A hire firm needs a portable CNC plasma cutting gantry that it can place for weeks or months in site workshops and small fabrication yards. Its customers cut full 1,500 x 3,000 mm sheets there and can't send them out. They bring the slat table, plasma source, air and gas. Plates are dropped on the table by forklift, strangers run the machine, and dross and conductive dust get everywhere. A crew of four sets it up on anchored concrete without a hoist.

The torch must find the plate and follow a warped one. The machine must also be able to run a flame torch on fuel gas and oxygen. An emergency stop must be in reach from the front and from behind, and releasing it must not restart anything. The mains cord must be a standard IEC 60320 one.

This is a middle-priced machine: cost matters, but a breakdown on hire costs more than a better part. The maker is a small machine builder. Tooling must pay back within a year, and its finishing bath takes nothing longer than 3 m.

| Target | Value |
|---|---|
| Yearly volume | 300 |
| Cutting area | 1,600 x 3,100 mm |
| Travel speed | 6,000 mm/min |
| Torch | 35 mm barrel, up to 3 kg |
| Plate top above floor | 450 to 500 mm |
| Nozzle lift above plate | at least 50 mm |
| Table width | 1,800 mm |
| Position error | 0.5 mm over 1 m |
| Floor out of level | up to 15 mm |
| Floor space, without trailing leads | 3.0 x 4.2 m |
| Mass, complete | at most 300 kg |
| Heaviest single lift | at most 100 kg |
| Supply | 230 V single phase, 550 W |

---

Plasma puts almost no force on the torch, so three other cases size this machine: accelerating the gantry, a tipped-up offcut that stalls the torch, and rough handling between hires. I allow 100 kg for the moving gantry, since that is the lifting limit, and 25 kg for the carriage. I take 1 m/s² for both.

**Rails that owe nothing to the table**

Rails on the customer's table would save the posts, but every dropped plate would knock them. Rails on the floor would lie in the dross and need packing along their whole length. I put each rail on three welded steel posts, 650 mm high and anchored to the floor. Two M12 studs per post, 70 mm long, give about 23 mm of levelling.

The rails are 2,200 mm apart. The housings on the trolleys then leave 2,000 mm between them for a 264 mm carriage, its 1,600 mm stroke and the end stops. The feet leave 1,950 mm for the table.

Only the floor ties the two sides together. A 30 K rise lengthens the beam by 2,200 x 23e-6 x 30 = 1.5 mm. I could leave one trolley free sideways, but then it needs different rollers. Instead the posts bend: three posts with two 8 mm legs each give 6 x 12EI/L³, about 440 N/mm a side, so the growth pushes with some 340 N. The ties between the legs raise that and the rails' own give lowers it, so it is to be measured. The rollers and anchors must then be checked against it.

**Guides for dust**

Ball rails want machined seats and clean air. I use sealed, V-grooved track rollers on hardened 12 mm rods. The rods lie in open grooves of the aluminium extrusions, whose lips are rolled shut over them. At 300 machines the rail die makes 2,100 m a year, but that it pays back within one isn't shown.

Each trolley and the carriage has four rollers, two on fixed bushes and two on eccentric ones that take out the play. The 2,300 mm beam is anodised. The 3,500 mm rails don't fit the bath and stay as extruded.

**Two motors that must agree**

One motor with a cross shaft would work: a 20 mm shaft twists only about 0.1 mm at the rack. But it is another long piece to align at every hire, and it can't square the gantry. I drive each side with its own 1.2 N m stepper, and each side homes on its own switch.

A pinion of 30 mm pitch diameter straight on the motor would move 94.2/200 = 0.47 mm a full step, nearly the whole error allowed. A 5:1 planetary reducer brings that to 0.09 mm. The running force is 0.8 x 5 x 0.95/0.015 = 253 N a side. The gantry needs 100 N to accelerate and perhaps 50 N for rolling and dragging leads, so even one side alone would have enough. At full speed the motor turns at 318 rpm. The reducer is rated 16 N m and sees at most 5.7.

The teeth are module 1.5 and overlap the rack by 11 mm. At the 380 N peak they see 380/(11 x 1.5 x 0.32) = 72 MPa, which is little for C45. The pinion runs 4 mm above the channel floor, and notches in the rail's end plates let dross be swept out. The same drive moves the carriage.

**Finding the plate, and hitting it**

The lifter has two 20 mm shafts in long ball bushings and a Tr12 x 3 screw. A ball screw would drop the torch at power-off unless it had a brake. This one is about 40% efficient, so it holds by itself. At 500 rpm it moves 25 mm/s, and with 0.33 of the motor's 0.45 N m it lifts 2π x 0.33 x 0.4/0.003 = 276 N, against about 80 N of slide and torch.

The torch holder floats 10 mm on two shoulder screws. Its bushes are 50 mm long and stand 38 mm behind the torch, so they jam only above a friction of 50/(2 x 38) = 0.66. A switch conducts while the holder is seated, so the plate, a broken wire or a pulled plug all end the descent. After that the arc voltage sets the height, which also takes care of warp and beam sag.

There is no sideways breakaway. A tip-up can load the nozzle with both drives' peak, 760 N, at 128 mm below the holder. That bends each 12 mm pin with 760 x 128/2/170 = 286 MPa, which hardened shoulder screws stand. The pins sit 20 mm deep in bored sockets, so their threads don't take the bending. With the torch at the left end of its stroke, 840 mm from the middle, the drives also twist the gantry with 760 x 0.84 = 638 N m. The two trolleys share that over rollers 280 mm apart, which makes about 1,140 N a roller. The carriage has it worse: with the nozzle lowest, each lower roller takes 760 x 436/116/2 = 1,430 N sideways, 75 mm out from its plate. Axles and torch barrel must still be worked out for that; if they fail, a breakaway must be added.

**A console that rides along**

A floor cabinet would need a chain along the rail and more plugs at each set-up. I put the controls on the left trolley, under a folded 1.5 mm steel housing. The operator walks with it, and only the mains cord, torch lead, gas hoses and the plasma source's two signal cables trail, outside the left rail.

One drag chain behind the beam serves the carriage. In it the torch lead keeps 50 mm from the control cables, because the arc start is noisy. The far motor's cable runs inside the beam. The fan blows in through a washable filter, so dust is pushed out of the gaps.

Two latching stops in series drop the motor supply, lifter, arc and gas. Only a separate reset button restores them. Three valves on the carriage serve the flame torch.

**Making and setting up**

Posts, seats, plates and housings are laser-cut, and bent or welded where needed. That needs no tools of their own. Trolley and carriage plates are 12 mm 6061 with reamed roller seats. Small lifter pieces are milled, bushes and axles turned. Motors, reducers, rollers, shafts, controllers and chain are bought.

At first build the posts are anchored and the rails levelled on their studs. The gantry rolls on from the rail ends, and the end plates close them. Both trolleys are pushed to their buffers and the beam's diagonals made equal. Then the beam's seats are screwed tight, reamed and pinned. For the next hire both rear end plates come off, and the left rail's rear switch target, which the pinion would catch; then the gantry rolls away still square. Drivers, contactor and relay board are reached through a back cover with six screws.

**What holds and what doesn't yet**

- Cutting area: met, 1,600 x 3,100 mm. The torch runs 235 mm ahead of the beam's middle, and its stroke lies 40 mm left of the machine's middle, so the table must be placed to suit.
- Speed: met, 6,000 mm/min with force in hand.
- Torch: met. The clamp takes a 35 mm barrel, and the lifter has force for 3 kg.
- Plate height and lift: met. On a level floor the nozzle goes from 437 to 557 mm above the floor, so it reaches a plate at 450 and clears one at 500 by 57 mm. On a floor 15 mm out of level the studs let the rails stand almost 11 mm higher at the low side, so they sit only about 4 mm lower at the high side. That leaves 53 mm there and still lets the nozzle down to 448 mm at the low side. Studs of 65 mm would leave 48 mm and miss the 50 mm.
- Table width: met, 1,950 mm between the feet.
- Position error: to be tested. Step size allows it, but rack pitch, reducer play and the posts' sway add up, and need a sum before release. There are no encoders, so a lost step goes unnoticed until the next homing. That stays open: the steppers need encoders, and drivers that read them.
- Floor out of level: met, 23 mm of adjustment.
- Floor space: met, 2.62 m wide and about 3.7 m long at both ends of travel.
- Mass: 250 kg by first estimate, but the pieces add up to nearer 280 kg, of which the posts are 6 x 21 kg. Leads come on top, so 300 kg isn't shown. To be weighed; if it is over, the posts must be lightened.
- Heaviest lift: the gantry, estimated at 80 to 90 kg. To be weighed.
- Supply: the motor supply's 350 W and 112 W of controls make 462 W. At 85% efficiency that is 543 W, only 7 W under the limit on a guessed efficiency. The steppers won't draw it all, but the real draw must be measured.
- Stops: met, one 0.8 m up on the console's front, one 1.06 m up on its rear slope.
- Mains cord: met, C13 plug in a C14 inlet.
- Flame torch: valves, arrestors and igniter are drawn; gas flow through the 9 mm hoses is to be worked out.
- Rough handling: still without a sum; a hard set-down on one trolley needs one.
- Following a warped plate: to be tested with plasma. Missed with a flame torch, which gives no arc voltage; the operator then sets the height by hand. Before release the flame torch needs a capacitive sensing ring round its nozzle, and a height controller that also takes the ring's signal. Still to be worked out are which controller takes both signals and fits the console's front, where the ring's amplifier sits on the carriage, and how its lead keeps clear of the igniter's spark. The model lacks both the ring and that controller.
- Dust: to be tested. The rollers rely on their own seals and the housings' skirts, and the rack channel is open. The fan's mat still needs a grade that stops conductive dust.
- Volume and price: the processes suit 300 a year. The machine is not costed; that and the dies' payback must come before release.

design.py (build123d, millimetres) builds the pieces and their assembly, and ends with product, the parts list, where each made piece names the folder of its shop programs. Its other words: bodies: what moves as one, the first standing still; joins: how the copies of a body hold; joints: a tree, each at 0 in the pose drawn; stops: copies that meet at the end of a range; loops: pins that close a linkage; couples: gears, screws, belts and cables; springs: their two ends; cables: drawn only; order: each copy with the way it comes from, and how far; show: about six seconds of the product at work; stands: false if it is held, hung or bolted down; mounted: what a wall, door or bench holds; limp: a chain's hinge; bends: pressed aside as the other moves; yearly: how many are made in a year; spec: the ratings, loads, sizes and flows of such a product; drives: what moves each axis; tools: tool points with their payload; unit: two parts of one bought reducer or screw; tolerances: datums, sizes and fits that matter, by piece. Part 1 of 4:

FILE: design.py
"""Portable twin-drive CNC plasma cutting gantry, 1600 x 3100 mm, on six posts."""

import math
from collections import namedtuple
from functools import cache

from build123d import *


X, Y, Z = (1, 0, 0), (0, 1, 0), (0, 0, 1)
NX, NY, NZ = (-1, 0, 0), (0, -1, 0), (0, 0, -1)
SIDES = (-1, 1)
STANDING = (Align.CENTER, Align.CENTER, Align.MIN)
HANGING = (Align.CENTER, Align.CENTER, Align.MAX)

# Metric fasteners
PITCH = {3: 0.5, 4: 0.7, 5: 0.8, 6: 1, 8: 1.25, 10: 1.5, 12: 1.75}
CLEAR = {3: 3.4, 4: 4.5, 5: 5.5, 6: 6.6, 8: 9, 12: 13.5}
HEADS = {  # head diameter, head height, key
    "ISO4762": {3: (5.5, 3, 2.5), 4: (7, 4, 3), 5: (8.5, 5, 4), 6: (10, 6, 5), 8: (13, 8, 6)},
    "ISO7380": {3: (5.7, 1.65, 2), 4: (7.6, 2.2, 2.5), 5: (9.5, 2.75, 3), 6: (10.5, 3.3, 4)},
    "ISO10642": {4: (8.96, 2.48, 2.5), 6: (13.44, 3.72, 4)},
}
NUTS = {3: (5.5, 2.4), 4: (7, 3.2), 5: (8, 4.7), 8: (13, 6.8), 12: (18, 10.8)}  # ISO 4032: flats, height
WASHERS = {5: (5.3, 10, 1), 8: (8.4, 16, 1.6), 12: (13, 24, 2.5)}  # ISO 7089: bore, outside, thickness
CLINCH_HOLE, STANDOFF_HOLE = 5.4, 4.2
TAP_RUN_OUT = 3  # pitches of drilled hole under a blind thread

# Layout and travels
GAUGE, POST_PITCH = 2200, 1670
Y_TRAVEL, Y_POSE = (-1550, 1550), -1150
X_TRAVEL, X_POSE = (-840, 760), -85
Z_TRAVEL, FLOAT_TRAVEL = (-60, 60), 10

# Post
POST_H, POST_T = 650, 8
FOOT, CAP = (250, 230), (240, 170)
LEG_SPAN, LEG_BOTTOM, LEG_TOP, LEG_TAB = 180, 200, 150, 60
LEG_X = (LEG_SPAN - POST_T) / 2
TIE_Y, TIE_Z, TIE_H, TIE_TAB = -70, 330, 100, 40
TAB_PLAY = 0.2  # tabs and slots set the plates for welding
ANCHOR_XY, ANCHOR_HOLE = (107, 90), 14  # for M12 floor anchors
PAD, PAD_T = (150, 50), 12
STUD_X, STUD_L = 55, 70
PAD_BOND = (68, 15)  # where a rail's earth wire is screwed on

# Rail, across from its middle and up from its underside
RAIL_L, RAIL_H, RAIL_Z = 3500, 45, 688
RAIL_FOOT, RAIL_FOOT_H, RAIL_BODY, RAIL_WAIST, RAIL_WALL = 62, 6, 52, 14, 3
CHANNEL, CHANNEL_FLOOR, FLOOR_T, RACK_FLOOR_T = 28.5, 28, 4, 7
ROD_D, RAIL_ROD = 12, (50, 28)
ROD_PLAY, ROD_BEAD, ROD_BEAD_OFFSET = 0.4, (2.4, 1.1), 8  # each rod is laid into an open groove, and two rolled beads close the lips tight on it
ROD_END = 4  # free at each end of a rod, for the saw's scatter and for what the aluminium shrinks more in the cold
RAIL_SLOT, RAIL_PORT = 25, (36, 37)
SLOT_MOUTH, SLOT_LIP, SLOT_W, SLOT_DEPTH = 8.2, 3, 16.5, 10  # T-slot for size 8 slot nuts
SLOT_NUT = (16, 16, 5)
END_T, END_H, BUFFER_Z, SWEEP_X = 5, 48, 38, (11, 27)  # dross is swept out of the channel through a notch on each side of the buffer
BUFFER_D, BUFFER_L = 15, 15
DOG, DOG_T, DOG_PITCH, DOG_RIB = (16, 40), 5, 24, 6  # a dog's edge reaches the middle of its switch at the end of travel
SENSOR_L, SENSOR_GAP = 65, 2

# Rack and pinion
MODULE, PRESSURE_ANGLE, BACKLASH = 1.5, 20, 0.1
TOOTH_PITCH = math.pi * MODULE
RACK_SIZE, RAIL_RACK_TEETH, BEAM_RACK_TEETH = 15, 733, 367
RACK_BACK, RACK_HOLE_X, RACK_HOLE = MODULE - RACK_SIZE, -8, 6.6  # the back seats on a shoulder, so the M5 screws have wide holes
RAIL_RACK_HOLES, BEAM_RACK_HOLES = [(k - 5.5) * 305 for k in range(12)], [(k - 2.5) * 330 for k in range(6)]
PINION_TEETH, PINION_FACE, PINION_L, HUB_D, GRUB_Z = 20, 13, 31, 26, 22
PITCH_R = MODULE * PINION_TEETH / 2
DRIVE_SHAFT, KEY_W, KEY_TOP, KEYWAY_TOP = 14, 5, 9, 9.3  # DIN 6885 key 5 x 5

# Drive, up from the underside of its motor plate
MOTOR_PLATE, MOTOR_PLATE_T, MESH_SCREW, MESH_SLIDE = (60, 96), 6, (15, 40), 3
REDUCER_D, REDUCER_L, REDUCER_PILOT, REDUCER_PCD, REDUCER_RATIO = 60, 71, 40, 52, 5  # 60 mm planetary reducer's face
STEPPER, STEPPER_L, STEPPER_HOLES, STEPPER_PILOT, STEPPER_FLANGE = 57, 56, 47.14, 38.1, 5  # NEMA 23 face
PINION_Z, PINION_CLEAR, COLLAR_SCREW = -30, 4, (8.5, 4, 59)  # a pinion runs that far above the floor under its rack, clear of spatter

# Track rollers
ROLLER_D, ROLLER_W, ROLLER_BORE, ROLLER_RING, ROLLER_REACH = 42, 19, 12, 20, 24
BUSH_AF, BUSH_H, BUSH_NOSE, BUSH_NOSE_H, BUSH_BOSS, BUSH_BOSS_H, BUSH_BORE, THROW = 22, 12.5, 17, 2, 18, 11, 12.1, 1
BOSS_PLAY = 0.04
AXLE_AF, AXLE_HEAD, AXLE_THREAD, AXLE_TAIL = 17, 5, 22, 22
SPACER_D, SPACER_L = 20, 53
AXLE_WASHER = (13, 30, 6)  # DIN 7349, stiff enough to bridge the bush

# Gantry: y from the beam's middle, z from the top of the trolley plates
DECK_Z, PLATE_T = 750, 12
Y_ROLLERS = [(s * (RAIL_ROD[0] + ROLLER_REACH), t * 140) for s in SIDES for t in SIDES]
Y_DRIVE_Y, DRIVE_HOLE = 95, 66
STOP_PIN_Y, STOP_PIN_D, STOP_PIN_L = 168, 16, 15
Y_SENSOR = (17, 157)
BEAM_L, BEAM_H, BEAM_HALF, BEAM_WALL = 2300, 130, 40, 3.5
BEAM_ROD_Y, BEAM_ROD_Z = -15, (7, 123)
BEAM_LIP, BEAM_STEP_Y, BEAM_SLOT_Y, BEAM_WEB_Z, BEAM_LINE_Z = 5, -2, 19, 64, 24
LEDGE_Y, LEDGE_Z, LEDGE_T = -27, 93, 8
BEAM_PORTS = [(-29, 34), (29, 34), (-16, 100), (29, 100)]
PORT_RIB = 9  # how deep a screw goes from the rear face into the ribs round the ports
X_PITCH_Y = LEDGE_Y + RACK_BACK
X_RACK_X = -5
SEAT_T, SEAT_FOOT, SEAT_BOLTS, SEAT_CABLE, CABLE_HOLE = 5, 55, [(35, -22), (35, 22)], (4, 45), 20
BEAM_BOLT_X = (68, 86)
DOWEL, DOWEL_FIT, SEAT_DOWELS = (6, 16), 0.03, [(46, -32), (46, 32)]  # reamed through seat and trolley plate once the gantry is square
TRAY_L, TRAY_FLOOR, TRAY_BACK, TRAY_LIP = 995, -12, 156, 28
TRAY_X, TRAY_SCREWS = [s * TRAY_L / 2 for s in SIDES], [(k * 400, BEAM_PORTS[1][1]) for k in (-1, 0, 1)]
X_STOP_T, X_STOP_FOOT, X_STOP_H, X_STOP_SCREWS, OVERRUN = 5, (62, 40), 30, (26, 50), 4

# Housings, x from the middle of their rail
SHEET, SHEET_R, FIT_GAP, FLANGE = 1.5, 1.5, 0.5, 20
HOUSING_Y, INNER_X, SKIRT_X, SKIRT_Z = 180, 100, 126, -50
RAIL_NOTCH = [(-68, SKIRT_Z), (-58, -11), (58, -11), (68, SKIRT_Z)]
CONSOLE_X = -284
CONSOLE_MID = (CONSOLE_X + INNER_X) / 2
CONSOLE = [(-HOUSING_Y, SKIRT_Z), (-HOUSING_Y, 200), (0, 350), (90, 350), (HOUSING_Y, 275)]
FAR_HOOD = [(-HOUSING_Y, SKIRT_Z), (-HOUSING_Y, 95), (-70, 155), (110, 155), (HOUSING_Y, 118), (HOUSING_Y, SKIRT_Z)]
EDGE_Z = -PLATE_T / 2
SIDE_SCREW_Y, HOOD_SCREW_X, SKIRT_SCREW_X, SKIRT_SCREW_Y = (-110, 110), (-80, 108), -111, (-100, 0, 100)
BACK_SCREW_X, BACK_SCREW_Z, BACK_TOP = (CONSOLE_X + 12, INNER_X - 12), (125, 255), 273
VENT, VENT_Z, VENT_WINDOW, VENT_SCREW, LOUVRE, LOUVRE_PITCH, LOUVRE_COUNT = (340, 130), 68, (280, 84), (158, 52), (76, 5), 14, 19
GROMMET_HOLE, GROMMET_WALL = 36, 3
GLAND_AT, GLAND_THREAD, GLAND_FLATS, GLAND_L, GLAND_BORE = (105, 182), 40, 46, 26, 24  # grips the carriage's cables where they leave the console
CNC_PANEL, CNC_CASE, CNC_SCREW = (366, 222, 6), (326, 184, 45), (175, 101)
THC_PANEL, THC_CASE, THC_SCREW, THC_Z = (242, 184, 4), (196, 146, 50), (112, 83), 100
FRONT_STOP_AT, FRONT_STOP_HOLE, FRONT_STOP_HEAD, FRONT_STOP_ROOM = (-77, -52), 16.2, 24, 21
STOP_X, RESET_X, STOP_HOLE = 50, -40, 22.3  # the second stop button, and the reset button
FAN, FAN_T, FAN_HOLES, FAN_AT = 80, 25, 71.5, (-200, 215)  # it blows in through its filter, so that every gap of the console blows outward
FILTER, FILTER_T, FILTER_BASE, FILTER_MAT = 86, 10, 3, (76, 8)
INLET, INLET_AT, INLET_SCREW = (48, 28), (-85, 215), 32  # IEC 60320 C14
PLUG_X, PLUG_NOSE, PLUG_L = -10, (24, 17, 16), 45  # IEC 60320 C13
SOCKETS, SOCKET_HOLE = [(-5, 215), (40, 215)], 16.2  # GX16
CORD_CLAMP_AT, CORD = (-244, 60), 8
BACK_LEAD, BACK_HOSES = [(55, 30), (-110, 30)], [[(55, z), (-165, z)] for z in (62, 92)]  # clamps lead these over the rail to its outer side

# Electronics plate and what it carries, x and z on the plate
CHASSIS_T, CHASSIS_X, CHASSIS_TOP, CHASSIS_FOOT = 2, (-274, 85), 290, (-150, 52)
CHASSIS_BEAM_SCREWS = [(x, z) for x in (-15, 72) for _, z in BEAM_PORTS[1::2]]
CHASSIS_FOOT_SCREWS = [(-255, 0), (-170, 0)]
CHASSIS_GROMMETS = [(-97, 142), (20, 156)]
DRIVER, DRIVER_HOLES, DRIVER_AT = (34, 118, 76), 112, [(-250 + 55 * k, 84) for k in range(3)]
MOTOR_SUPPLY, MOTOR_SUPPLY_AT = (215, 115, 30), (-162, 224)
MOTOR_SUPPLY_HOLES = [(s * 75, t * 25) for s in SIDES for t in SIDES]
CONTROL_SUPPLY, CONTROL_SUPPLY_AT = (99, 97, 30), [(-195, 84), (25, 234)]
CONTROL_SUPPLY_HOLES = [(s * 27.5, 0) for s in SIDES]
CONTACTOR, CONTACTOR_AT, CONTACTOR_HOLES = (45, 58, 57), (-88, 72), [(-17.5, -34), (17.5, 34)]
BOARD, BOARD_T, BOARD_AT, STANDOFF_L = (150, 100), 1.6, (-190, 224), 12
BOARD_HOLES = [(s * 70, t * 45) for s in SIDES for t in SIDES]
TERMINAL_Y, TERMINAL_MOUTH = 42, 8  # pluggable headers, no two alike
TERMINALS = {"supply": (-50, -1), "contactor": (-26, -1), "fan": (25, -1), "stop": (-52, 1), "arc": (-33, 1), "carriage": (-6, 1), "controller": (36, 1)}  # x, and the board's edge
EARTH_AT, CONSOLE_EARTH, BACK_EARTH = (-62, 272), (140, 235), (62, 250)

# Carriage, x from its middle
CARRIAGE_Y = BEAM_ROD_Y - ROLLER_W / 2 - BUSH_H - SPACER_L
CARRIAGE_FACE = CARRIAGE_Y - PLATE_T
CARRIAGE_HALF, CARRIAGE_Z, CARRIAGE_SHOULDER = 132, -40, 172
X_ROLLER_X = 110
X_ROLLERS = [(s * X_ROLLER_X, z) for z in (BEAM_ROD_Z[1] + ROLLER_REACH, BEAM_ROD_Z[0] - ROLLER_REACH) for s in SIDES]
X_SENSOR_Z, X_CABLE_HOLE, CARRIAGE_WINDOW = 76, (84, 200), (64, 150, 225)
X_BOND, HEAD_RELIEF = (-70, 250), 14  # the earth wire's screw; room for the heads behind the lifter
X_DRIVE_Z = LEDGE_Z + PINION_CLEAR - PINION_Z
ANGLE, ANGLE_T, ANGLE_L, ANGLE_SCREW_Z = 60, 6, 26, (-48, -22)
COWL_HALF, COWL_TOP, COWL_BACK, COWL_SHORT, CHAIN_Y = 105, 345, 160, 44, 100
COWL_FLARE = [(40, CARRIAGE_SHOULDER + 2), (130, 250), (COWL_BACK, 250)]
COWL_RIGHT_LOW = 205
COWL_SCREW_X, COWL_SCREW_Z = (-70, 70), (225, 310)
COWL_GROMMET, COWL_HOSE_GROMMET, COWL_LEAD_GROMMET = (72, -55), (87, 314), (131, 314)
VALVE_AT, VALVE_PITCH, VALVE_HOLES = (-22, -20), 50, 24
VALVES = [(VALVE_AT[0] + k * VALVE_PITCH, VALVE_AT[1]) for k in (-1, 0, 1)]  # fuel gas, preheat oxygen, cutting oxygen
JUNCTION, JUNCTION_AT, JUNCTION_HOLES = (34, 74, 22), (72, 275), 88

# Drag chain
LINK, LINK_H, LINK_COUNT, LINK_BEND, LINK_PLAY = 70, 56, 19, 32, 0.2
CHAIN_W, CHAIN_SIDE, CHEEK_D, CHAIN_PIN, CHAIN_BAR = 95, 10, 48, 18, (26, 6)
CABLE_LANE, HOSE_LANES, LEAD_LANE = -33, (-18, -7), 29  # across the chain; the torch lead keeps 50 from the control cables
CHAIN_PAD, CHAIN_BOSS, CHAIN_SCREW_Y = 1, 11, 18
CHAIN_FIXED_X, CHAIN_TOW_X = -30, 30  # the first pivot on the beam and the last on the carriage
CHAIN_LOW_Z, CHAIN_TOP_Z = TRAY_FLOOR + CHAIN_PAD + LINK_H / 2, COWL_TOP - SHEET - CHAIN_PAD - LINK_H / 2

# Lifter: x from its middle, y from its back, z from its lower end
LIFTER_Z, LIFTER, LIFTER_WALL = -30, (130, 80, 344), 6
LIFTER_SCREWS = [(s * 49, z) for s in SIDES for z in (128, 307)]
GUIDE, GUIDE_HOLES, GUIDE_AXIS = (54, 42, 96), (40, 70), 21  # SC20LUU linear bearing block
RAM_X, RAM_D, RAM_SEAT, RAM_Y = 31, 20, 10, -LIFTER_WALL - GUIDE_AXIS
RAM_BUFFER = (19.2, 28, 15)  # grips its shaft, and meets the linear bearing 4 mm past the end of the stroke
LEAD_Y, LEAD_D, LEAD, LEAD_BOTTOM = -45, 12, 3, 102
LEAD_NUT, LEAD_NUT_FLANGE, LEAD_NUT_PCD = (22, 24), (40, 6), 31
CROSSHEAD_Z, CROSSHEAD_T, CROSSHEAD_HALF, CROSSHEAD_Y = 175, 25, 56, (-72, -13)
BLOCK_Z, BLOCK_T, BLOCK_HALF, BLOCK_FRONT, BLOCK_SCREW_X = 265, 20, 40, -70, (-24, 24)
BEARING, BEARING_SHOULDER, BEARING_PROUD = (8, 22, 7), 18, 0.2  # two 608 bearings; the retainer bears on them alone
RETAINER, RETAINER_T, RETAINER_SCREW_X = (60, 34), 3, (-22, 22)
TOP_T, TOP_HALF, TOP_SCREW_X = 15, 58, (-42, 42)
LIFT_MOTOR_D, LIFT_MOTOR_L, LIFT_CAP_L, LIFT_PILOT, LIFT_PCD = 60, 142, 34, 22, 45
COUPLING_D, COUPLING_L, COUPLING_Z = 25, 30, 297
SWITCH, SWITCH_HOLES, SWITCH_Y, LEVER_H, LEVER_PUSH = (10.3, 27.8, 15.9), (22.2, 10.3), -65, 7, 1.5  # V-size micro switch
RAM_FOOT_Z, RAM_FOOT_T, RAM_FOOT_HALF, RAM_FOOT_Y = -131, 36, 46, (-109, -12)
# The float: dry bushes 50 long, 38 behind the torch, cock only at a friction of 0.66; the nozzle lifts it with about 25 N
FLOAT_X, FLOAT_Y, FLOAT_BUSH, FLOAT_BUSH_FIT = 30, -95, (14, 50), 0.03
FLOAT_PIN, FLOAT_PIN_THREAD, FLOAT_PIN_HEAD = (12, 80), (10, 16), (18, 9)  # ISO 7379
FLOAT_SOCKET = (12.02, 20)  # the pins' shoulders stand in bored sockets, which bear the drives' stall force at the nozzle
FLOAT_SPRING = {"wire": 1.2, "outer": 17.4, "active_coils": 7, "free_length": 33, "fitted_length": 30}
TOUCH_Y, TOUCH_GAP, TARGET = -78, 1, (12, 30)  # the plate sensor looks at the end of a steel pin in the foot
HOLDER_T, HOLDER_HALF, HOLDER_BACK, CLAMP_GAP, CLAMP_SCREW_X, CLAMP_EAR, CLAMP_CROWN = 30, 48, -62, 1, 36, 15, 29
TORCH_Y, TORCH_D, TORCH_TIP, TORCH_TOP, SLEEVE_D, SLEEVE_SLIT = -133, 35, -223, 75, 44, 3
IGNITER_Y, IGNITER_SCREW_Z, IGNITER_DROP, IGNITER_TIP = -75, (8, 22), 70, (-20, 12, 10)  # the tip from the nozzle's
COIL_AT, COIL_HOLES = (-55, 152), 64
LEAD_CABLE, HOSE, CLIP_REACH = 14, 9, 16
HOSE_CLAMPS, LEAD_CLAMP = [(-310, 99), (-280, 111)], (-250, 140)  # where the gas hoses and the torch lead are held in the tray


# ---------------------------------------------------------------- shared features

Bore = namedtuple("Bore", "points along d depth tap pitch through countersink ream", defaults=(0, 0, True, 0, False))


def drilled(points, along, d, depth, countersink=0):
    return Bore(points, along, d, depth, countersink=countersink)


def reamed(points, along, d, depth):
    return Bore(points, along, d, depth, ream=True)


def tapped(points, along, size, depth, through=True, pitch=None):
    return Bore(points, along, size, depth, size, pitch or PITCH[size], through)


def place(at, up=Z, x=None):
    return Plane(at, x_dir=x, z_dir=up).location


def square(half_a, half_b=None):
    return [(s * half_a, t * (half_b or half_a)) for s in SIDES for t in SIDES]


def around(centre, offsets):
    return [(centre[0] + a, centre[1] + b) for a, b in offsets]


def on_circle(pcd):
    """Four places on a pitch circle, on the diagonals."""
    return square(pcd / 2 / math.sqrt(2))


def drill(*bores):
    """Cuts the bores into the part that is being built; a blind thread ends in its core hole and the drill's point."""
    for bore in bores:
        with Locations(*[place(p, -Vector(bore.along)) for p in bore.points]):
            Cylinder(bore.d / 2, bore.depth, align=HANGING, mode=Mode.SUBTRACT)
            if bore.countersink:
                Cone(bore.d / 2, bore.countersink / 2, (bore.countersink - bore.d) / 2, align=HANGING, mode=Mode.SUBTRACT)
            if not bore.through:
                core, deep = round(bore.d - bore.pitch, 1) / 2, bore.depth + TAP_RUN_OUT * bore.pitch
                Cylinder(core, deep, align=HANGING, mode=Mode.SUBTRACT)
                with Locations((0, 0, -deep)):
                    Cone(0, core, core * math.tan(math.radians(31)), align=HANGING, mode=Mode.SUBTRACT)


def holes(points, d):
    """Round holes in the sketch that is being drawn."""
    with Locations(*points):
        Circle(d / 2, mode=Mode.SUBTRACT)


def patch(a, b, mode=Mode.ADD):
    """A rectangle from corner to corner."""
    with Locations(((a[0] + b[0]) / 2, (a[1] + b[1]) / 2)):
        Rectangle(abs(b[0] - a[0]), abs(b[1] - a[1]), mode=mode)


def outline(points, mode=Mode.ADD):
    area = sum(a[0] * b[1] - a[1] * b[0] for a, b in zip(points, [*points[1:], points[0]]))
    Polygon(*(points if area > 0 else points[::-1]), align=None, mode=mode)


def block(a, b, mode=Mode.ADD):
    """A box from corner to corner."""
    with Locations((Vector(a) + Vector(b)) / 2):
        Box(*(abs(v - u) for u, v in zip(a, b)), mode=mode)


def rod(at, up, d, length, mode=Mode.ADD):
    with Locations(place(at, up)):
        Cylinder(d / 2, length, align=STANDING, mode=mode)


def near(vertices, *points):
    return [min(vertices, key=lambda v: math.dist((v.X, v.Y), p)) for p in points]


def inset(points, t):
    """The line that runs t to the right of a line of straight legs."""
    ways = [(Vector(b) - Vector(a)).normalized() for a, b in zip(points, points[1:])]
    normals = [Vector(w.Y, -w.X) for w in ways]
    pairs = zip([normals[0], *normals], [*normals, normals[-1]])
    return [tuple(Vector(p) + (m + n) * (t / (1 + m.dot(n))))[:2] for p, (m, n) in zip(points, pairs)]


def folded(points, t=SHEET, r=SHEET_R):
    """The section of a sheet that lies to the right of the line, bent with inside radius r."""
    other = inset(points, t)
    with BuildSketch() as section:
        outline([*points, *other[::-1]])
        for a, b, c, twin in zip(points, points[1:], points[2:], other[1:]):
            turns_right = (Vector(b) - Vector(a)).cross(Vector(c) - Vector(b)).Z < 0
            fillet(near(section.vertices(), b), r + t * turns_right)
            fillet(near(section.vertices(), twin), r + t * (not turns_right))
    return section.sketch


def turned(profile):
    """The half section (radius, z) of a round piece, for revolving about z."""
    with BuildSketch(Plane.XZ) as half:
        outline(profile)
    return half.sketch


def hexagon(flats, z=0):
    with BuildSketch(Plane.XY.offset(z)) as section:
        RegularPolygon(flats / 2, 6, major_radius=False)
    return section.sketch


def t_slot(x, z, way, wall=0):
    """Cuts a T-slot into a profile from the face at z, or, with wall, keeps that much metal round it in a hollow."""
    patch((x - SLOT_MOUTH / 2, z), (x + SLOT_MOUTH / 2, z + way * SLOT_LIP), Mode.SUBTRACT)
    patch((x - SLOT_W / 2 - wall, z + way * (SLOT_LIP - wall)), (x + SLOT_W / 2 + wall, z + way * (SLOT_DEPTH + wall)), Mode.SUBTRACT)


def rod_seat(at, turn, lip, rolled):
    """A rod's groove, open as extruded or rolled shut; it opens toward the angle turn, in a face that lies lip beyond the rod's middle."""
    with BuildSketch(mode=Mode.PRIVATE) as seat:
        if rolled:
            Circle(ROD_D / 2)
            width, depth = ROD_BEAD
            for s in SIDES:
                outline([(lip, s * ROD_BEAD_OFFSET - width / 2), (lip, s * ROD_BEAD_OFFSET + width / 2), (lip - depth, s * ROD_BEAD_OFFSET)])
        else:
            with Locations((ROD_PLAY / 2, 0)):
                Circle((ROD_D + ROD_PLAY) / 2)
                Rectangle(ROD_D, ROD_D + ROD_PLAY, align=(Align.MIN, Align.CENTER))
    return Pos(*at) * Rot(0, 0, turn) * seat.sketch


def face_of(a, b):
    """The outer face of the console between two corners of its side view: x across, y along the face from a to b, z outward."""
    way = Vector(0, b[0] - a[0], b[1] - a[1]).normalized()
    return Plane((0, (a[0] + b[0]) / 2, (a[1] + b[1]) / 2), x_dir=X, z_dir=Vector(X).cross(way))


CNC_FACE = Plane(face_of(*CONSOLE[1:3]).location * Pos(CONSOLE_MID, 0, 0))
THC_FACE = Plane((CONSOLE_MID, -HOUSING_Y, THC_Z), x_dir=X, z_dir=NY)
STOP_FACE, RESET_FACE = (Plane(face_of(*CONSOLE[3:5]).location * Pos(x, 0, 0)) for x in (STOP_X, RESET_X))


# ---------------------------------------------------------------- posts and rails


def tab_slots():
    with Locations(*[(s * LEG_X, 0) for s in SIDES]):
        Rectangle(POST_T + TAB_PLAY, LEG_TAB + TAB_PLAY, mode=Mode.SUBTRACT)


def make_post_foot():
    with BuildPart() as foot:
        with BuildSketch():
            RectangleRounded(*FOOT, 5)
            tab_slots()
            holes(square(*ANCHOR_XY), ANCHOR_HOLE)
        extrude(amount=POST_T)
    return foot.part


def make_post_cap():
    with BuildPart() as cap:
        with BuildSketch():
            RectangleRounded(*CAP, 5)
            tab_slots()
            holes([(s * STUD_X, 0) for s in SIDES], 16)
        extrude(amount=POST_T)
    return cap.part


def make_post_leg():
    with BuildPart() as leg:
        with BuildSketch(Plane.YZ):
            outline([(-LEG_BOTTOM / 2, POST_T), (LEG_BOTTOM / 2, POST_T), (LEG_TOP / 2, POST_H - POST_T), (-LEG_TOP / 2, POST_H - POST_T)])
            patch((-LEG_TAB / 2, 1), (LEG_TAB / 2, POST_H - 1))
            with Locations((TIE_Y, TIE_Z)):
                Rectangle(POST_T + TAB_PLAY, TIE_TAB + TAB_PLAY, mode=Mode.SUBTRACT)
        extrude(amount=POST_T / 2, both=True)
    return leg.part


def make_post_tie():
    with BuildPart() as tie:
        with BuildSketch(Plane.XZ):
            Rectangle(LEG_SPAN - 2 * POST_T, TIE_H)
            Rectangle(LEG_SPAN, TIE_TAB)
        extrude(amount=POST_T / 2, both=True)
    return tie.part


PAD_BORES = [
    tapped([(s * STUD_X, 0, PAD_T) for s in SIDES], NZ, 12, PAD_T),
    drilled([(s * RAIL_SLOT, 0, PAD_T) for s in SIDES], NZ, CLEAR[6], PAD_T),
    tapped([(s * PAD_BOND[0], s * PAD_BOND[1], PAD_T) for s in SIDES], NZ, 4, PAD_T),
]


def make_levelling_pad():
    with BuildPart() as pad:
        with BuildSketch():
            RectangleRounded(*PAD, 5)
        extrude(amount=PAD_T)
        drill(*PAD_BORES)
    return pad.part


RAIL_HALF = [(RAIL_FOOT, 0), (RAIL_FOOT, RAIL_FOOT_H), (RAIL_BODY, RAIL_WAIST), (RAIL_BODY, RAIL_H), (CHANNEL, RAIL_H), (CHANNEL, CHANNEL_FLOOR)]
RAIL_DOGS = [(Y_SENSOR[0], end + s * (Y_SENSOR[1] + DOG[1] / 2)) for s, end in zip(SIDES, Y_TRAVEL)]
RAIL_DOG_SCREWS = [(x, y + s * DOG_PITCH / 2) for x, y in RAIL_DOGS for s in SIDES]
RAIL_BORES = [
    tapped([(RACK_HOLE_X - PITCH_R, y, CHANNEL_FLOOR) for y in RAIL_RACK_HOLES], NZ, 5, RACK_FLOOR_T),
    tapped([(x, y, CHANNEL_FLOOR) for x, y in RAIL_DOG_SCREWS], NZ, 4, RACK_FLOOR_T),
]
RAIL_PORT_BORES = [tapped([(s * RAIL_PORT[0], end * RAIL_L / 2, RAIL_PORT[1]) for s in SIDES], (0, -end, 0), 6, 15) for end in SIDES]


@cache
def rail_section(rolled=True):
    web, inner = RAIL_SLOT - SLOT_W / 2 - RAIL_WALL, RAIL_BODY - RAIL_WALL
    with BuildSketch() as side_hollow:
        outline([(web, RAIL_WALL), (RAIL_FOOT - 6, RAIL_WALL), (RAIL_FOOT - 6, RAIL_FOOT_H), (inner, RAIL_WAIST - 2), (inner, RAIL_H - RAIL_WALL),
                 (CHANNEL + RAIL_WALL, RAIL_H - RAIL_WALL), (CHANNEL + RAIL_WALL, CHANNEL_FLOOR - RACK_FLOOR_T), (web, CHANNEL_FLOOR - RACK_FLOOR_T)])
        t_slot(RAIL_SLOT, 0, 1, RAIL_WALL)
        holes([RAIL_ROD], ROD_D + 2 * RAIL_WALL)
        patch((CHANNEL, RAIL_PORT[1] - 5.5), (RAIL_BODY, RAIL_H), Mode.SUBTRACT)
        fillet(side_hollow.vertices(), 1)
    with BuildSketch() as section:
        outline([*RAIL_HALF, *[(-x, z) for x, z in RAIL_HALF[::-1]]])
        fillet(section.vertices().filter_by(lambda v: v.Y != CHANNEL_FLOOR), 1)
        for s in SIDES:
            t_slot(s * RAIL_SLOT, 0, 1)
            add(rod_seat((s * RAIL_ROD[0], RAIL_ROD[1]), 90 - 90 * s, RAIL_BODY - RAIL_ROD[0], rolled), mode=Mode.SUBTRACT)
            holes([(s * RAIL_PORT[0], RAIL_PORT[1])], 6 - PITCH[6])
        add(side_hollow.sketch, mode=Mode.SUBTRACT)
        mirror(side_hollow.sketch, Plane.YZ, mode=Mode.SUBTRACT)
        with Locations((0, (RAIL_WALL + CHANNEL_FLOOR - FLOOR_T) / 2)):
            RectangleRounded(2 * (web - RAIL_WALL), CHANNEL_FLOOR - FLOOR_T - RAIL_WALL, 2, mode=Mode.SUBTRACT)
    return section.sketch


def make_rail(rolled=True):
    with BuildPart() as rail:
        extrude(Plane.XZ * rail_section(rolled), RAIL_L / 2, both=True)
        drill(*RAIL_BORES, *RAIL_PORT_BORES)
    return rail.part


END_PLATE_BORES = [tapped([(0, 0, BUFFER_Z)], NY, 4, END_T)]


def make_rail_end_plate():
    half = [(RAIL_FOOT, 0), (RAIL_FOOT, RAIL_FOOT_H), (RAIL_ROD[0] + ROD_D / 2, RAIL_WAIST), (RAIL_ROD[0] + ROD_D / 2, END_H)]
    with BuildPart() as plate:
        with BuildSketch(Plane.XZ) as face:
            outline([*half, *[(-x, z) for x, z in half[::-1]]])
            for s in SIDES:
                patch((s * SWEEP_X[0], CHANNEL_FLOOR - 1), (s * SWEEP_X[1], END_H), Mode.SUBTRACT)
            fillet(face.vertices(), 3)
            holes([(s * RAIL_PORT[0], RAIL_PORT[1]) for s in SIDES], CLEAR[6])
        extrude(amount=END_T)
        drill(*END_PLATE_BORES)
    return plate.part


DOG_BORES = [drilled([(0, s * DOG_PITCH / 2, DOG_T) for s in SIDES], NZ, CLEAR[4], DOG_T, HEADS["ISO10642"][4][0])]


def make_limit_dog():
    with BuildPart() as dog:
        with BuildSketch():
            RectangleRounded(*DOG, 2)
        extrude(amount=DOG_T)
        drill(*DOG_BORES)
    return dog.part


# ---------------------------------------------------------------- racks, pinions, rollers


def rack_bores(places):
    return [drilled([(RACK_HOLE_X, y, RACK_SIZE) for y in places], NZ, RACK_HOLE, RACK_SIZE)]


def rack(count, places):
    """The origin lies on the pitch line, under the middle tooth; both ends stop in a gap."""
    slope, half, end = math.tan(math.radians(PRESSURE_ANGLE)), (TOOTH_PITCH / 2 - BACKLASH) / 2, count * TOOTH_PITCH / 2
    tip, root = MODULE, -1.25 * MODULE
    tooth = [(root, -half + root * slope), (tip, -half + tip * slope), (tip, half - tip * slope), (root, half - root * slope)]
    teeth = [(x, y + (k - count // 2) * TOOTH_PITCH) for k in range(count) for x, y in tooth]
    with BuildPart() as bar:
        with BuildSketch():
            outline([(RACK_BACK, -end), (root, -end), *teeth, (root, end), (RACK_BACK, end)])
        extrude(amount=RACK_SIZE)
        drill(*rack_bores(places))
    return bar.part


def make_rail_rack():
    return rack(RAIL_RACK_TEETH, RAIL_RACK_HOLES)


def make_beam_rack():
    return rack(BEAM_RACK_TEETH, BEAM_RACK_HOLES)


PINION_BORES = [tapped([(HUB_D / 2, 0, GRUB_Z)], NX, 5, (HUB_D - DRIVE_SHAFT) / 2 + 1), tapped([(0, HUB_D / 2, GRUB_Z)], NY, 5, (HUB_D - DRIVE_SHAFT) / 2 + 1)]
PINION_BLANK = [(DRIVE_SHAFT / 2, 0), (PITCH_R + MODULE, 0), (PITCH_R + MODULE, PINION_FACE), (HUB_D / 2, PINION_FACE), (HUB_D / 2, PINION_L - 0.5),
                (HUB_D / 2 - 0.5, PINION_L), (DRIVE_SHAFT / 2 + 0.5, PINION_L), (DRIVE_SHAFT / 2, PINION_L - 0.5)]


def make_pinion():
    angle = math.radians(PRESSURE_ANGLE)
    base, root, tip = PITCH_R * math.cos(angle), PITCH_R - 1.25 * MODULE, PITCH_R + MODULE + 0.2

    def flank(r):
        roll = math.acos(min(base / r, 1))
        turn = (TOOTH_PITCH / 2 + BACKLASH) / 2 / PITCH_R - (math.tan(angle) - angle) + math.tan(roll) - roll
        return r * math.cos(turn), r * math.sin(turn)

    involute = [flank(base + (tip - base) * k / 5) for k in range(6)]
    with BuildPart() as pinion:
        revolve(turned(PINION_BLANK), Axis.Z)
        with BuildSketch(mode=Mode.PRIVATE) as gap:
            with BuildLine():
                Line(flank(root), involute[0])
                Spline(involute)
                mirror(about=Plane.XZ)
                Line(involute[-1], (involute[-1][0], -involute[-1][1]))
                Line(flank(root), (flank(root)[0], -flank(root)[1]))
            make_face()
        with BuildSketch():
            with PolarLocations(0, PINION_TEETH, 180 / PINION_TEETH):
                add(gap.sketch_local)
        extrude(amount=PINION_FACE, mode=Mode.SUBTRACT)
        block((0, -KEY_W / 2, 0), (KEYWAY_TOP, KEY_W / 2, PINION_L), Mode.SUBTRACT)
        drill(*PINION_BORES)
    return pinion.part


MOTOR_PLATE_BORES = [reamed([(0, 0, MOTOR_PLATE_T)], NZ, REDUCER_PILOT + 0.05, MOTOR_PLATE_T), drilled([(x, y, MOTOR_PLATE_T) for x, y in on_circle(REDUCER_PCD)], NZ, CLEAR[5], MOTOR_PLATE_T)]


def make_motor_plate():
    """Four slots let the pinion be set into the rack."""
    with BuildPart() as plate:
        with BuildSketch():
            RectangleRounded(*MOTOR_PLATE, 4)
            with Locations(*square(*MESH_SCREW)):
                SlotCenterToCenter(MESH_SLIDE, CLEAR[5], mode=Mode.SUBTRACT)
        extrude(amount=MOTOR_PLATE_T)
        drill(*MOTOR_PLATE_BORES)
    return plate.part


def bush_bore(throw):
    return drilled([(-throw, 0, BUSH_BOSS_H)], NZ, BUSH_BORE, BUSH_BOSS_H + BUSH_H)


def roller_bush(throw):
    """The boss sits in the plate, the hexagon under it, and the nose bears on the roller's inner ring alone."""
    boss = (BUSH_BOSS - BOSS_PLAY) / 2
    with BuildPart() as bush:
        extrude(hexagon(BUSH_AF), -(BUSH_H - BUSH_NOSE_H))
        revolve(turned([(0, 0), (boss, 0), (boss, BUSH_BOSS_H - 0.5), (boss - 0.5, BUSH_BOSS_H), (0, BUSH_BOSS_H)]), Axis.Z)
        rod((0, 0, -BUSH_H), Z, BUSH_NOSE, BUSH_NOSE_H)
        drill(bush_bore(throw))
    return bush.part


def make_fixed_bush():
    return roller_bush(0)


def make_eccentric_bush():
    return roller_bush(THROW)


Y_AXLE_L = ROLLER_W + BUSH_H + PLATE_T + AXLE_TAIL
X_AXLE_L = Y_AXLE_L + SPACER_L


def roller_axle(length):
    r = ROLLER_BORE / 2
    with BuildPart() as axle:
        extrude(hexagon(AXLE_AF), -AXLE_HEAD)
        revolve(turned([(0, 0), (r, 0), (r, length - 1.2), (r - 1.2, length), (0, length)]), Axis.Z)
    return axle.part


def make_trolley_axle():
    return roller_axle(Y_AXLE_L)


def make_carriage_axle():
    return roller_axle(X_AXLE_L)


def make_roller_spacer():
    with BuildPart() as spacer:
        rod((0, 0, 0), Z, SPACER_D, SPACER_L)
        chamfer(spacer.edges().filter_by(GeomType.CIRCLE), 0.5)
        rod((0, 0, 0), Z, BUSH_BORE, SPACER_L, Mode.SUBTRACT)
    return spacer.part


STOP_PIN_BORES = [tapped([(0, 0, 0)], NZ, 6, STOP_PIN_L)]


def make_stop_pin():
    with BuildPart() as pin:
        rod((0, 0, 0), NZ, STOP_PIN_D, STOP_PIN_L)
        chamfer(pin.edges().filter_by(GeomType.CIRCLE), 0.5)
        drill(*STOP_PIN_BORES)
    return pin.part


# ---------------------------------------------------------------- trolleys and beam

DECK_Y = (-HOUSING_Y + SHEET + FIT_GAP, HOUSING_Y - SHEET)
CONSOLE_DECK_X = (CONSOLE_X + SHEET, INNER_X - SHEET)  # the beam's notch slits the console's inner wall, so it springs to the plate
FAR_DECK_X = (-INNER_X + SHEET + FIT_GAP, SKIRT_X - SHEET)
SEAT_X = (BEAM_L - GAUGE) / 2


def deck_bores(out):
    """What both trolley plates have; out is the way from the rail to the beam's end."""
    top = lambda points: [(x, y, 0) for x, y in points]
    return [
        reamed(top((x, y + THROW * (x > 0)) for x, y in Y_ROLLERS), NZ, BUSH_BOSS, PLATE_T),
        tapped(top(around((0, Y_DRIVE_Y), square(*MESH_SCREW))), NZ, 5, PLATE_T),
        tapped(top((out * (SEAT_X + x), y) for x, y in SEAT_BOLTS), NZ, 8, PLATE_T),
        reamed(top((out * (SEAT_X + x), y) for x, y in SEAT_DOWELS), NZ, DOWEL[0] - DOWEL_FIT, PLATE_T),
        drilled(top([*[(-out * x, BEAM_SLOT_Y) for x in BEAM_BOLT_X], *[(0, s * STOP_PIN_Y) for s in SIDES]]), NZ, CLEAR[6], PLATE_T),
    ]


CONSOLE_DECK_BORES = [
    *deck_bores(-1),
    tapped([(Y_SENSOR[0], s * Y_SENSOR[1], 0) for s in SIDES], NZ, 12, PLATE_T, pitch=1),
    tapped([*[(x, y, 0) for x, y in CHASSIS_FOOT_SCREWS], *[(SKIRT_SCREW_X, y, 0) for y in SKIRT_SCREW_Y]], NZ, 4, PLATE_T),
]
CONSOLE_DECK_EDGE = [
    *[tapped([(x, y, EDGE_Z) for y in SIDE_SCREW_Y], way, 4, 10, False) for x, way in zip(CONSOLE_DECK_X, (X, NX))],
    tapped([(x, DECK_Y[1], EDGE_Z) for x in BACK_SCREW_X], NY, 4, 10, False),
]
FAR_DECK_BORES = [*deck_bores(1), tapped([(Y_SENSOR[0], -Y_SENSOR[1], 0)], NZ, 12, PLATE_T, pitch=1)]
FAR_DECK_EDGE = [tapped([(FAR_DECK_X[1], y, EDGE_Z) for y in SIDE_SCREW_Y], NX, 4, 10, False), tapped([(x, DECK_Y[1], EDGE_Z) for x in HOOD_SCREW_X], NY, 4, 10, False)]


def trolley_plate(span, bores):
    with BuildPart() as plate:
        with BuildSketch() as face:
            patch((span[0], DECK_Y[0]), (span[1], DECK_Y[1]))
            fillet(face.vertices(), 3)
            holes([(0, Y_DRIVE_Y)], DRIVE_HOLE)
        extrude(amount=-PLATE_T)
        drill(*bores)
    return plate.part


def make_console_trolley_plate():
    return trolley_plate(CONSOLE_DECK_X, CONSOLE_DECK_BORES + CONSOLE_DECK_EDGE)


def make_far_trolley_plate():
    return trolley_plate(FAR_DECK_X, FAR_DECK_BORES + FAR_DECK_EDGE)


BEAM_DOGS = [end + s * (X_ROLLER_X + DOG[1] / 2) for s, end in zip(SIDES, X_TRAVEL)]
BEAM_BORES = [
    tapped([(X_RACK_X + x, X_PITCH_Y - RACK_HOLE_X, LEDGE_Z) for x in BEAM_RACK_HOLES], NZ, 5, LEDGE_T),
    tapped([(x + s * DOG_PITCH / 2, -BEAM_HALF, X_SENSOR_Z) for x in BEAM_DOGS for s in SIDES], Y, 4, DOG_RIB),
    tapped([(x - GAUGE / 2, BEAM_HALF, z) for x, z in CHASSIS_BEAM_SCREWS], NY, 4, PORT_RIB),
    tapped([(middle + x, BEAM_HALF, z) for middle in TRAY_X for x, z in TRAY_SCREWS], NY, 5, PORT_RIB),
]
BEAM_PORT_BORES = [tapped([(end * BEAM_L / 2, y, z) for y, z in BEAM_PORTS], (-end, 0, 0), 8, 20) for end in SIDES]


@cache
def beam_section(rolled=True):
    inner, nose = BEAM_HALF - BEAM_WALL, LEDGE_Y + BEAM_WALL
    rods = [(BEAM_ROD_Y, z) for z in BEAM_ROD_Z]
    with BuildSketch() as hollows:
        low, step = BEAM_LIP + BEAM_WALL, BEAM_STEP_Y + BEAM_WALL
        outline([(-inner, low), (step, low), (step, BEAM_WALL), (inner, BEAM_WALL), (inner, BEAM_H - BEAM_WALL), (step, BEAM_H - BEAM_WALL), (step, BEAM_H - low),
                 (nose, BEAM_H - low), (nose, LEDGE_Z - LEDGE_T), (-inner, LEDGE_Z - LEDGE_T)])
        t_slot(BEAM_SLOT_Y, 0, 1, 3)
        t_slot(BEAM_SLOT_Y, BEAM_H, -1, 3)
        patch((-BEAM_HALF, BEAM_WEB_Z - 1.5), (BEAM_HALF, BEAM_WEB_Z + 1.5), Mode.SUBTRACT)
        patch((-BEAM_HALF, X_SENSOR_Z - 5), (DOG_RIB - BEAM_HALF, X_SENSOR_Z + 5), Mode.SUBTRACT)
        holes(rods, ROD_D + 2 * BEAM_WALL)
        for y, z in BEAM_PORTS:
            with Locations((y + math.copysign(3, y), z)):
                SlotCenterToCenter(6, 13, mode=Mode.SUBTRACT)
        fillet(hollows.vertices(), 0.8)
    with BuildSketch() as section:
        outline([(BEAM_STEP_Y, 0), (BEAM_HALF, 0), (BEAM_HALF, BEAM_H), (BEAM_STEP_Y, BEAM_H), (BEAM_STEP_Y, BEAM_H - BEAM_LIP), (LEDGE_Y, BEAM_H - BEAM_LIP),
                 (LEDGE_Y, LEDGE_Z), (-BEAM_HALF, LEDGE_Z), (-BEAM_HALF, BEAM_LIP), (BEAM_STEP_Y, BEAM_LIP)])
        fillet(section.vertices().filter_by(lambda v: (v.X, v.Y) != (LEDGE_Y, LEDGE_Z)), 1)
        patch((-BEAM_HALF, BEAM_LINE_Z - 1.5), (1 - BEAM_HALF, BEAM_LINE_Z + 1.5), Mode.SUBTRACT)
        t_slot(BEAM_SLOT_Y, 0, 1)
        t_slot(BEAM_SLOT_Y, BEAM_H, -1)
        for s, at in zip(SIDES, rods):
            add(rod_seat(at, 90 * s, BEAM_ROD_Z[0] - BEAM_LIP, rolled), mode=Mode.SUBTRACT)
        holes(BEAM_PORTS, 6.8)
        add(hollows.sketch, mode=Mode.SUBTRACT)
    return section.sketch


def make_beam(rolled=True):
    with BuildPart() as beam:
        extrude(Plane.YZ * beam_section(rolled), BEAM_L / 2, both=True)
        drill(*BEAM_BORES, *BEAM_PORT_BORES)
    return beam.part


def seat_dowels(out):
    return [reamed([(out * x, y, 0) for x, y in SEAT_DOWELS], Z, DOWEL[0] - DOWEL_FIT, SEAT_T)]


def beam_seat(out):
    """An angle on the beam's end face, which bolts and pins the beam to its trolley."""
    with BuildPart() as seat:
        line = [(0, BEAM_H), (0, 0), (out * SEAT_FOOT, 0)]
        extrude(Plane.XZ * folded(line[::-out], SEAT_T, SEAT_T), BEAM_HALF, both=True)
        drill(drilled([(0, y, z) for y, z in BEAM_PORTS], (out, 0, 0), CLEAR[8], SEAT_T),
              drilled([(0, *SEAT_CABLE)], (out, 0, 0), CABLE_HOLE, SEAT_T),
              drilled([(out * x, y, 0) for x, y in SEAT_BOLTS], Z, CLEAR[8] + 1, SEAT_T), *seat_dowels(out))
    return seat.part


def make_left_beam_seat():
    return beam_seat(-1)


def make_right_beam_seat():
    return beam_seat(1)


def chain_end_screws(pivot_x):
    return [(pivot_x - LINK / 2, CHAIN_Y + s * CHAIN_SCREW_Y) for s in SIDES]


TRAY_CLAMP_SIDES = (-1, 1, -1)
TRAY_CLAMP_SCREWS = [(x, y + s * CLIP_REACH) for s, (x, y) in zip(TRAY_CLAMP_SIDES, [*HOSE_CLAMPS, LEAD_CLAMP])]


def make_chain_tray():
    """Two lengths lie end to end behind the beam; the chain and the clamps of hoses and lead are screwed to the left one."""
    with BuildPart() as tray:
        front = BEAM_HALF + SHEET
        extrude(Plane.YZ * folded([(front, TRAY_SCREWS[0][1] + 10), (front, TRAY_FLOOR), (TRAY_BACK, TRAY_FLOOR), (TRAY_BACK, TRAY_LIP)]), TRAY_L / 2, both=True)
        drill(drilled([(x, front, z) for x, z in TRAY_SCREWS], NY, CLEAR[5] + 0.5, SHEET),
              drilled([(x - TRAY_X[0], y, TRAY_FLOOR) for x, y in TRAY_CLAMP_SCREWS], NZ, CLEAR[4], SHEET),
              drilled([(x, y, TRAY_FLOOR) for x, y in chain_end_screws(CHAIN_FIXED_X - TRAY_X[0])], NZ, CLEAR[5], SHEET))
    return tray.part


X_STOP_REACH, X_STOP_WING_Z, X_BUFFER_Z = BEAM_SLOT_Y - BEAM_ROD_Y, 2.5 * X_STOP_T + 2, X_ROLLERS[0][1] + 3
X_STOP_BORES = [tapped([(0, -X_STOP_REACH, X_BUFFER_Z - BEAM_H)], X, 4, X_STOP_T)]


def make_carriage_stop():
    """One piece for both ends of the beam: its wing lies over the rod and takes the buffer on either face. Nothing stands out behind the beam, where the chain rolls by."""
    with BuildPart() as stop:
        extrude(Plane.XZ * folded([(X_STOP_FOOT[0], 0), (0, 0), (0, X_STOP_WING_Z)], X_STOP_T, X_STOP_T), X_STOP_FOOT[1] / 2, both=True)
        with BuildSketch(Plane.YZ) as wing:
            patch((-X_STOP_REACH - 9, X_STOP_WING_Z), (X_STOP_FOOT[1] / 2, X_STOP_H))
            fillet(wing.vertices().filter_by(lambda v: v.X < 0 or v.Y > X_STOP_WING_Z + 1), 3)
        extrude(amount=X_STOP_T)
        drill(drilled([(x, 0, 0) for x in X_STOP_SCREWS], Z, CLEAR[6], X_STOP_T), *X_STOP_BORES)
    return stop.part


# ---------------------------------------------------------------- housings

CNC_SCREWS = square(*CNC_SCREW)
THC_SCREWS = square(*THC_SCREW)
VENT_SCREWS = around((0, VENT_Z), square(*VENT_SCREW))
BEAM_NOTCH = ((-BEAM_HALF - 3, SKIRT_Z), (BEAM_HALF + 3, BEAM_H + 3))


def make_console_shell():
    with BuildPart() as shell:
        extrude(Plane.YZ.offset(CONSOLE_X) * folded(CONSOLE), INNER_X - CONSOLE_X, dir=X)
        with BuildSketch(Plane.XZ.offset(HOUSING_Y)):
            outline(RAIL_NOTCH)
            patch((CONSOLE_X, SKIRT_Z), (-SKIRT_X, 0))
        extrude(amount=-SHEET, mode=Mode.SUBTRACT)
        for face, case, screws in ((CNC_FACE, CNC_CASE, CNC_SCREWS), (THC_FACE, THC_CASE, THC_SCREWS)):
            with BuildSketch(face):
                RectangleRounded(case[0] + 3, case[1] + 3, 2)
                with Locations(*screws):
                    Circle(CLINCH_HOLE / 2)
            extrude(amount=-SHEET, mode=Mode.SUBTRACT)
        for face in (STOP_FACE, RESET_FACE):
            rod(face.origin, -face.z_dir, STOP_HOLE, SHEET, Mode.SUBTRACT)
    return shell.part


def console_side(x, inward, bottom):
    """A side wall that fits inside the shell and is screwed to the trolley plate, with a flange for the back cover."""
    inner, flange_top = inset(CONSOLE, SHEET), BACK_TOP - 2
    end = Vector(inner[4]) + (Vector(inner[3]) - Vector(inner[4])).normalized() * 6
    with BuildPart() as side:
        line = [(x, inner[0][0]), (x, HOUSING_Y), (x + inward * FLANGE, HOUSING_Y)]
        extrude(Plane.XY.offset(bottom) * folded(line[::inward]), CONSOLE[2][1] - bottom, dir=Z)
        with BuildSketch(Plane.YZ.offset(x)) as shape:
            outline([(inner[0][0], bottom), *inner[1:4], (end.X, end.Y), (end.X, flange_top), (HOUSING_Y, flange_top), (HOUSING_Y, bottom)])
            fillet(near(shape.vertices(), *inner[1:4]), SHEET_R)
        extrude(amount=inward * FLANGE, mode=Mode.INTERSECT)
        screw_x = BACK_SCREW_X[inward < 0]
        drill(drilled([(screw_x, HOUSING_Y, z) for z in BACK_SCREW_Z], NY, CLINCH_HOLE, SHEET), drilled([(screw_x, HOUSING_Y, EDGE_Z)], NY, CLEAR[4], SHEET),
              drilled([(x, y, EDGE_Z) for y in SIDE_SCREW_Y], (inward, 0, 0), CLEAR[4], SHEET))
    return side.part


def make_console_outer_side():
    with BuildPart() as side:
        add(console_side(CONSOLE_X, 1, -PLATE_T))
        with BuildSketch(Plane.YZ.offset(CONSOLE_X)):
            with Locations((0, VENT_Z)):
                RectangleRounded(*VENT_WINDOW, 5)
        extrude(amount=SHEET, mode=Mode.SUBTRACT)
        drill(drilled([(CONSOLE_X, y, z) for y, z in VENT_SCREWS], X, CLINCH_HOLE, SHEET))
    return side.part


def make_console_inner_side():
    with BuildPart() as side:
        add(console_side(INNER_X, -1, SKIRT_Z))
        with BuildSketch(Plane.YZ.offset(INNER_X)):
            patch(*BEAM_NOTCH)
        extrude(amount=-SHEET, mode=Mode.SUBTRACT)
        drill(drilled([(INNER_X, *GLAND_AT)], NX, GLAND_THREAD + 0.5, SHEET), drilled([(INNER_X, *CONSOLE_EARTH)], NX, 4, SHEET))
    return side.part


FAN_SCREWS = around(FAN_AT, square(FAN_HOLES / 2))
INLET_SCREWS = around(INLET_AT, [(s * INLET_SCREW, 0) for s in SIDES])
BACK_SCREWS = [(x, z) for x in BACK_SCREW_X for z in BACK_SCREW_Z]
BACK_LEAD_SCREWS, BACK_HOSE_SCREWS = (around((0, -CLIP_REACH), clamps) for clamps in (BACK_LEAD, BACK_HOSES[0] + BACK_HOSES[1]))
BACK_CLAMP_SCREWS = [CORD_CLAMP_AT, *BACK_LEAD_SCREWS, *BACK_HOSE_SCREWS]

def make_console_back():
    with BuildPart() as back:
        with BuildSketch(Plane.XZ.offset(-HOUSING_Y)) as face:
            outline([(CONSOLE_X, BACK_TOP), (CONSOLE_X, -PLATE_T), (-SKIRT_X, -PLATE_T), (-SKIRT_X, SKIRT_Z), *RAIL_NOTCH, (INNER_X, SKIRT_Z), (INNER_X, BACK_TOP)])
            fillet(face.vertices(), 2)
            holes([*BACK_SCREWS, *FAN_SCREWS, *[(x, EDGE_Z) for x in BACK_SCREW_X]], CLEAR[4])
            holes(INLET_SCREWS + BACK_CLAMP_SCREWS, CLINCH_HOLE)
            holes([BACK_EARTH], 4)
            holes(SOCKETS, SOCKET_HOLE)
            with Locations(INLET_AT):
                RectangleRounded(INLET[0] + 1, INLET[1] + 1, 1, mode=Mode.SUBTRACT)
            for k in range(-4, 5):
                with Locations((FAN_AT[0], FAN_AT[1] + 8 * k)):
                    SlotOverall(round(2 * math.sqrt((FAN / 2 - 2) ** 2 - (8 * k) ** 2)), 5, mode=Mode.SUBTRACT)
        extrude(amount=-SHEET)
    return back.part


def make_vent_panel():
    with BuildPart() as panel:
        with BuildSketch():
            RectangleRounded(*VENT, 4)
            holes(square(*VENT_SCREW), CLEAR[4])
            with GridLocations(LOUVRE_PITCH, 0, LOUVRE_COUNT, 1):
                SlotOverall(*LOUVRE, rotation=90, mode=Mode.SUBTRACT)
        extrude(amount=SHEET)
    return panel.part


def make_console_skirt():
    with BuildPart() as skirt:
        extrude(Plane.XZ * folded([(-SKIRT_X, SKIRT_Z), (-SKIRT_X, -PLATE_T), (SKIRT_SCREW_X + 7, -PLATE_T)]), -DECK_Y[0], both=True)
        drill(drilled([(SKIRT_SCREW_X, y, -PLATE_T) for y in SKIRT_SCREW_Y], NZ, CLEAR[4], SHEET))
    return skirt.part


def make_far_hood_shell():
    with BuildPart() as shell:
        extrude(Plane.YZ.offset(-INNER_X) * folded(FAR_HOOD), INNER_X + SKIRT_X, dir=X)
        with BuildSketch(Plane.XZ):
            outline(RAIL_NOTCH)
        extrude(amount=HOUSING_Y, both=True, mode=Mode.SUBTRACT)
        drill(drilled([(x, HOUSING_Y, EDGE_Z) for x in HOOD_SCREW_X], NY, CLEAR[4], SHEET))
    return shell.part


def far_hood_side(inner_side):
    corners = inset(FAR_HOOD, SHEET)
    with BuildPart() as side:
        with BuildSketch(Plane.YZ) as shape:
            outline(corners)
            fillet(near(shape.vertices(), *corners[1:-1]), SHEET_R)
            if inner_side:
                patch(*BEAM_NOTCH, Mode.SUBTRACT)
            else:
                holes([(y, EDGE_Z) for y in SIDE_SCREW_Y], CLEAR[4])
        extrude(amount=SHEET)
    return side.part


def make_far_hood_inner_side():
    return far_hood_side(True)


def make_far_hood_outer_side():
    return far_hood_side(False)


CHASSIS_FRONT, CHASSIS_REAR = BEAM_HALF, BEAM_HALF + CHASSIS_T
DRIVER_SCREWS = [(x, z + s * DRIVER_HOLES / 2) for x, z in DRIVER_AT for s in SIDES]
CONTACTOR_SCREWS = around(CONTACTOR_AT, CONTACTOR_HOLES)
MOTOR_SUPPLY_SCREWS = around(MOTOR_SUPPLY_AT, MOTOR_SUPPLY_HOLES)
CONTROL_SUPPLY_SCREWS = [p for at in CONTROL_SUPPLY_AT for p in around(at, CONTROL_SUPPLY_HOLES)]
STANDOFFS = around(BOARD_AT, BOARD_HOLES)


def make_electronics_plate():
    with BuildPart() as plate:
        foot = folded([(CHASSIS_REAR, 4 * CHASSIS_T), (CHASSIS_REAR, 0), (CHASSIS_REAR - CHASSIS_FOOT[1], 0)], CHASSIS_T, CHASSIS_T)
        extrude(Plane.YZ.offset(CHASSIS_X[0]) * foot, CHASSIS_FOOT[0] - CHASSIS_X[0], dir=X)
        with BuildSketch(Plane.XZ.offset(-CHASSIS_FRONT)) as face:
            patch((CHASSIS_X[0], 4 * CHASSIS_T), (CHASSIS_X[1], CHASSIS_TOP))
            fillet(face.vertices().filter_by(lambda v: (v.X, v.Y) != (CHASSIS_X[0], 4 * CHASSIS_T)), 4)
            holes(CHASSIS_BEAM_SCREWS + MOTOR_SUPPLY_SCREWS, CLEAR[4] + 0.5)
            holes(CONTROL_SUPPLY_SCREWS, CLEAR[3])
            holes(DRIVER_SCREWS + CONTACTOR_SCREWS, CLINCH_HOLE)
            holes(STANDOFFS, STANDOFF_HOLE)
            holes([EARTH_AT], 4)
            holes(CHASSIS_GROMMETS, GROMMET_HOLE)
        extrude(amount=-CHASSIS_T)
        drill(drilled([(x, y, 0) for x, y in CHASSIS_FOOT_SCREWS], Z, CLEAR[4] + 0.5, CHASSIS_T))
    return plate.part


def make_relay_board():
    with BuildPart() as board:
        with BuildSketch():
            Rectangle(*BOARD)
            holes(BOARD_HOLES, 3.2)
        extrude(amount=BOARD_T)
    return board.part


# ---------------------------------------------------------------- carriage

COWL_UNDER, COWL_SCREW_Y = COWL_TOP - SHEET, CARRIAGE_Y - PLATE_T / 2
ANGLE_SCREWS = [(s * MESH_SCREW[1], X_DRIVE_Z + z) for s in SIDES for z in ANGLE_SCREW_Z]
JUNCTION_SCREWS = around(JUNCTION_AT, [(0, s * JUNCTION_HOLES / 2) for s in SIDES])
X_GROMMETS = [(s * X_CABLE_HOLE[0], X_CABLE_HOLE[1]) for s in SIDES]
X_SENSORS = [(s * X_ROLLER_X, X_SENSOR_Z) for s in SIDES]
GUIDE_SCREWS = [p for s in SIDES for p in around((s * RAM_X, GUIDE[2] / 2), square(GUIDE_HOLES[0] / 2, GUIDE_HOLES[1] / 2))]


def on_carriage(points):
    return [(x, CARRIAGE_FACE, z) for x, z in points]


CARRIAGE_BORES = [
    reamed(on_carriage((x + THROW * (z < 0), z) for x, z in X_ROLLERS), Y, BUSH_BOSS, PLATE_T),
    tapped(on_carriage(ANGLE_SCREWS + around((0, LIFTER_Z), LIFTER_SCREWS)), Y, 6, PLATE_T),
    tapped(on_carriage(X_SENSORS), Y, 12, PLATE_T, pitch=1),
    tapped(on_carriage([*JUNCTION_SCREWS, X_BOND]), Y, 4, PLATE_T),
]
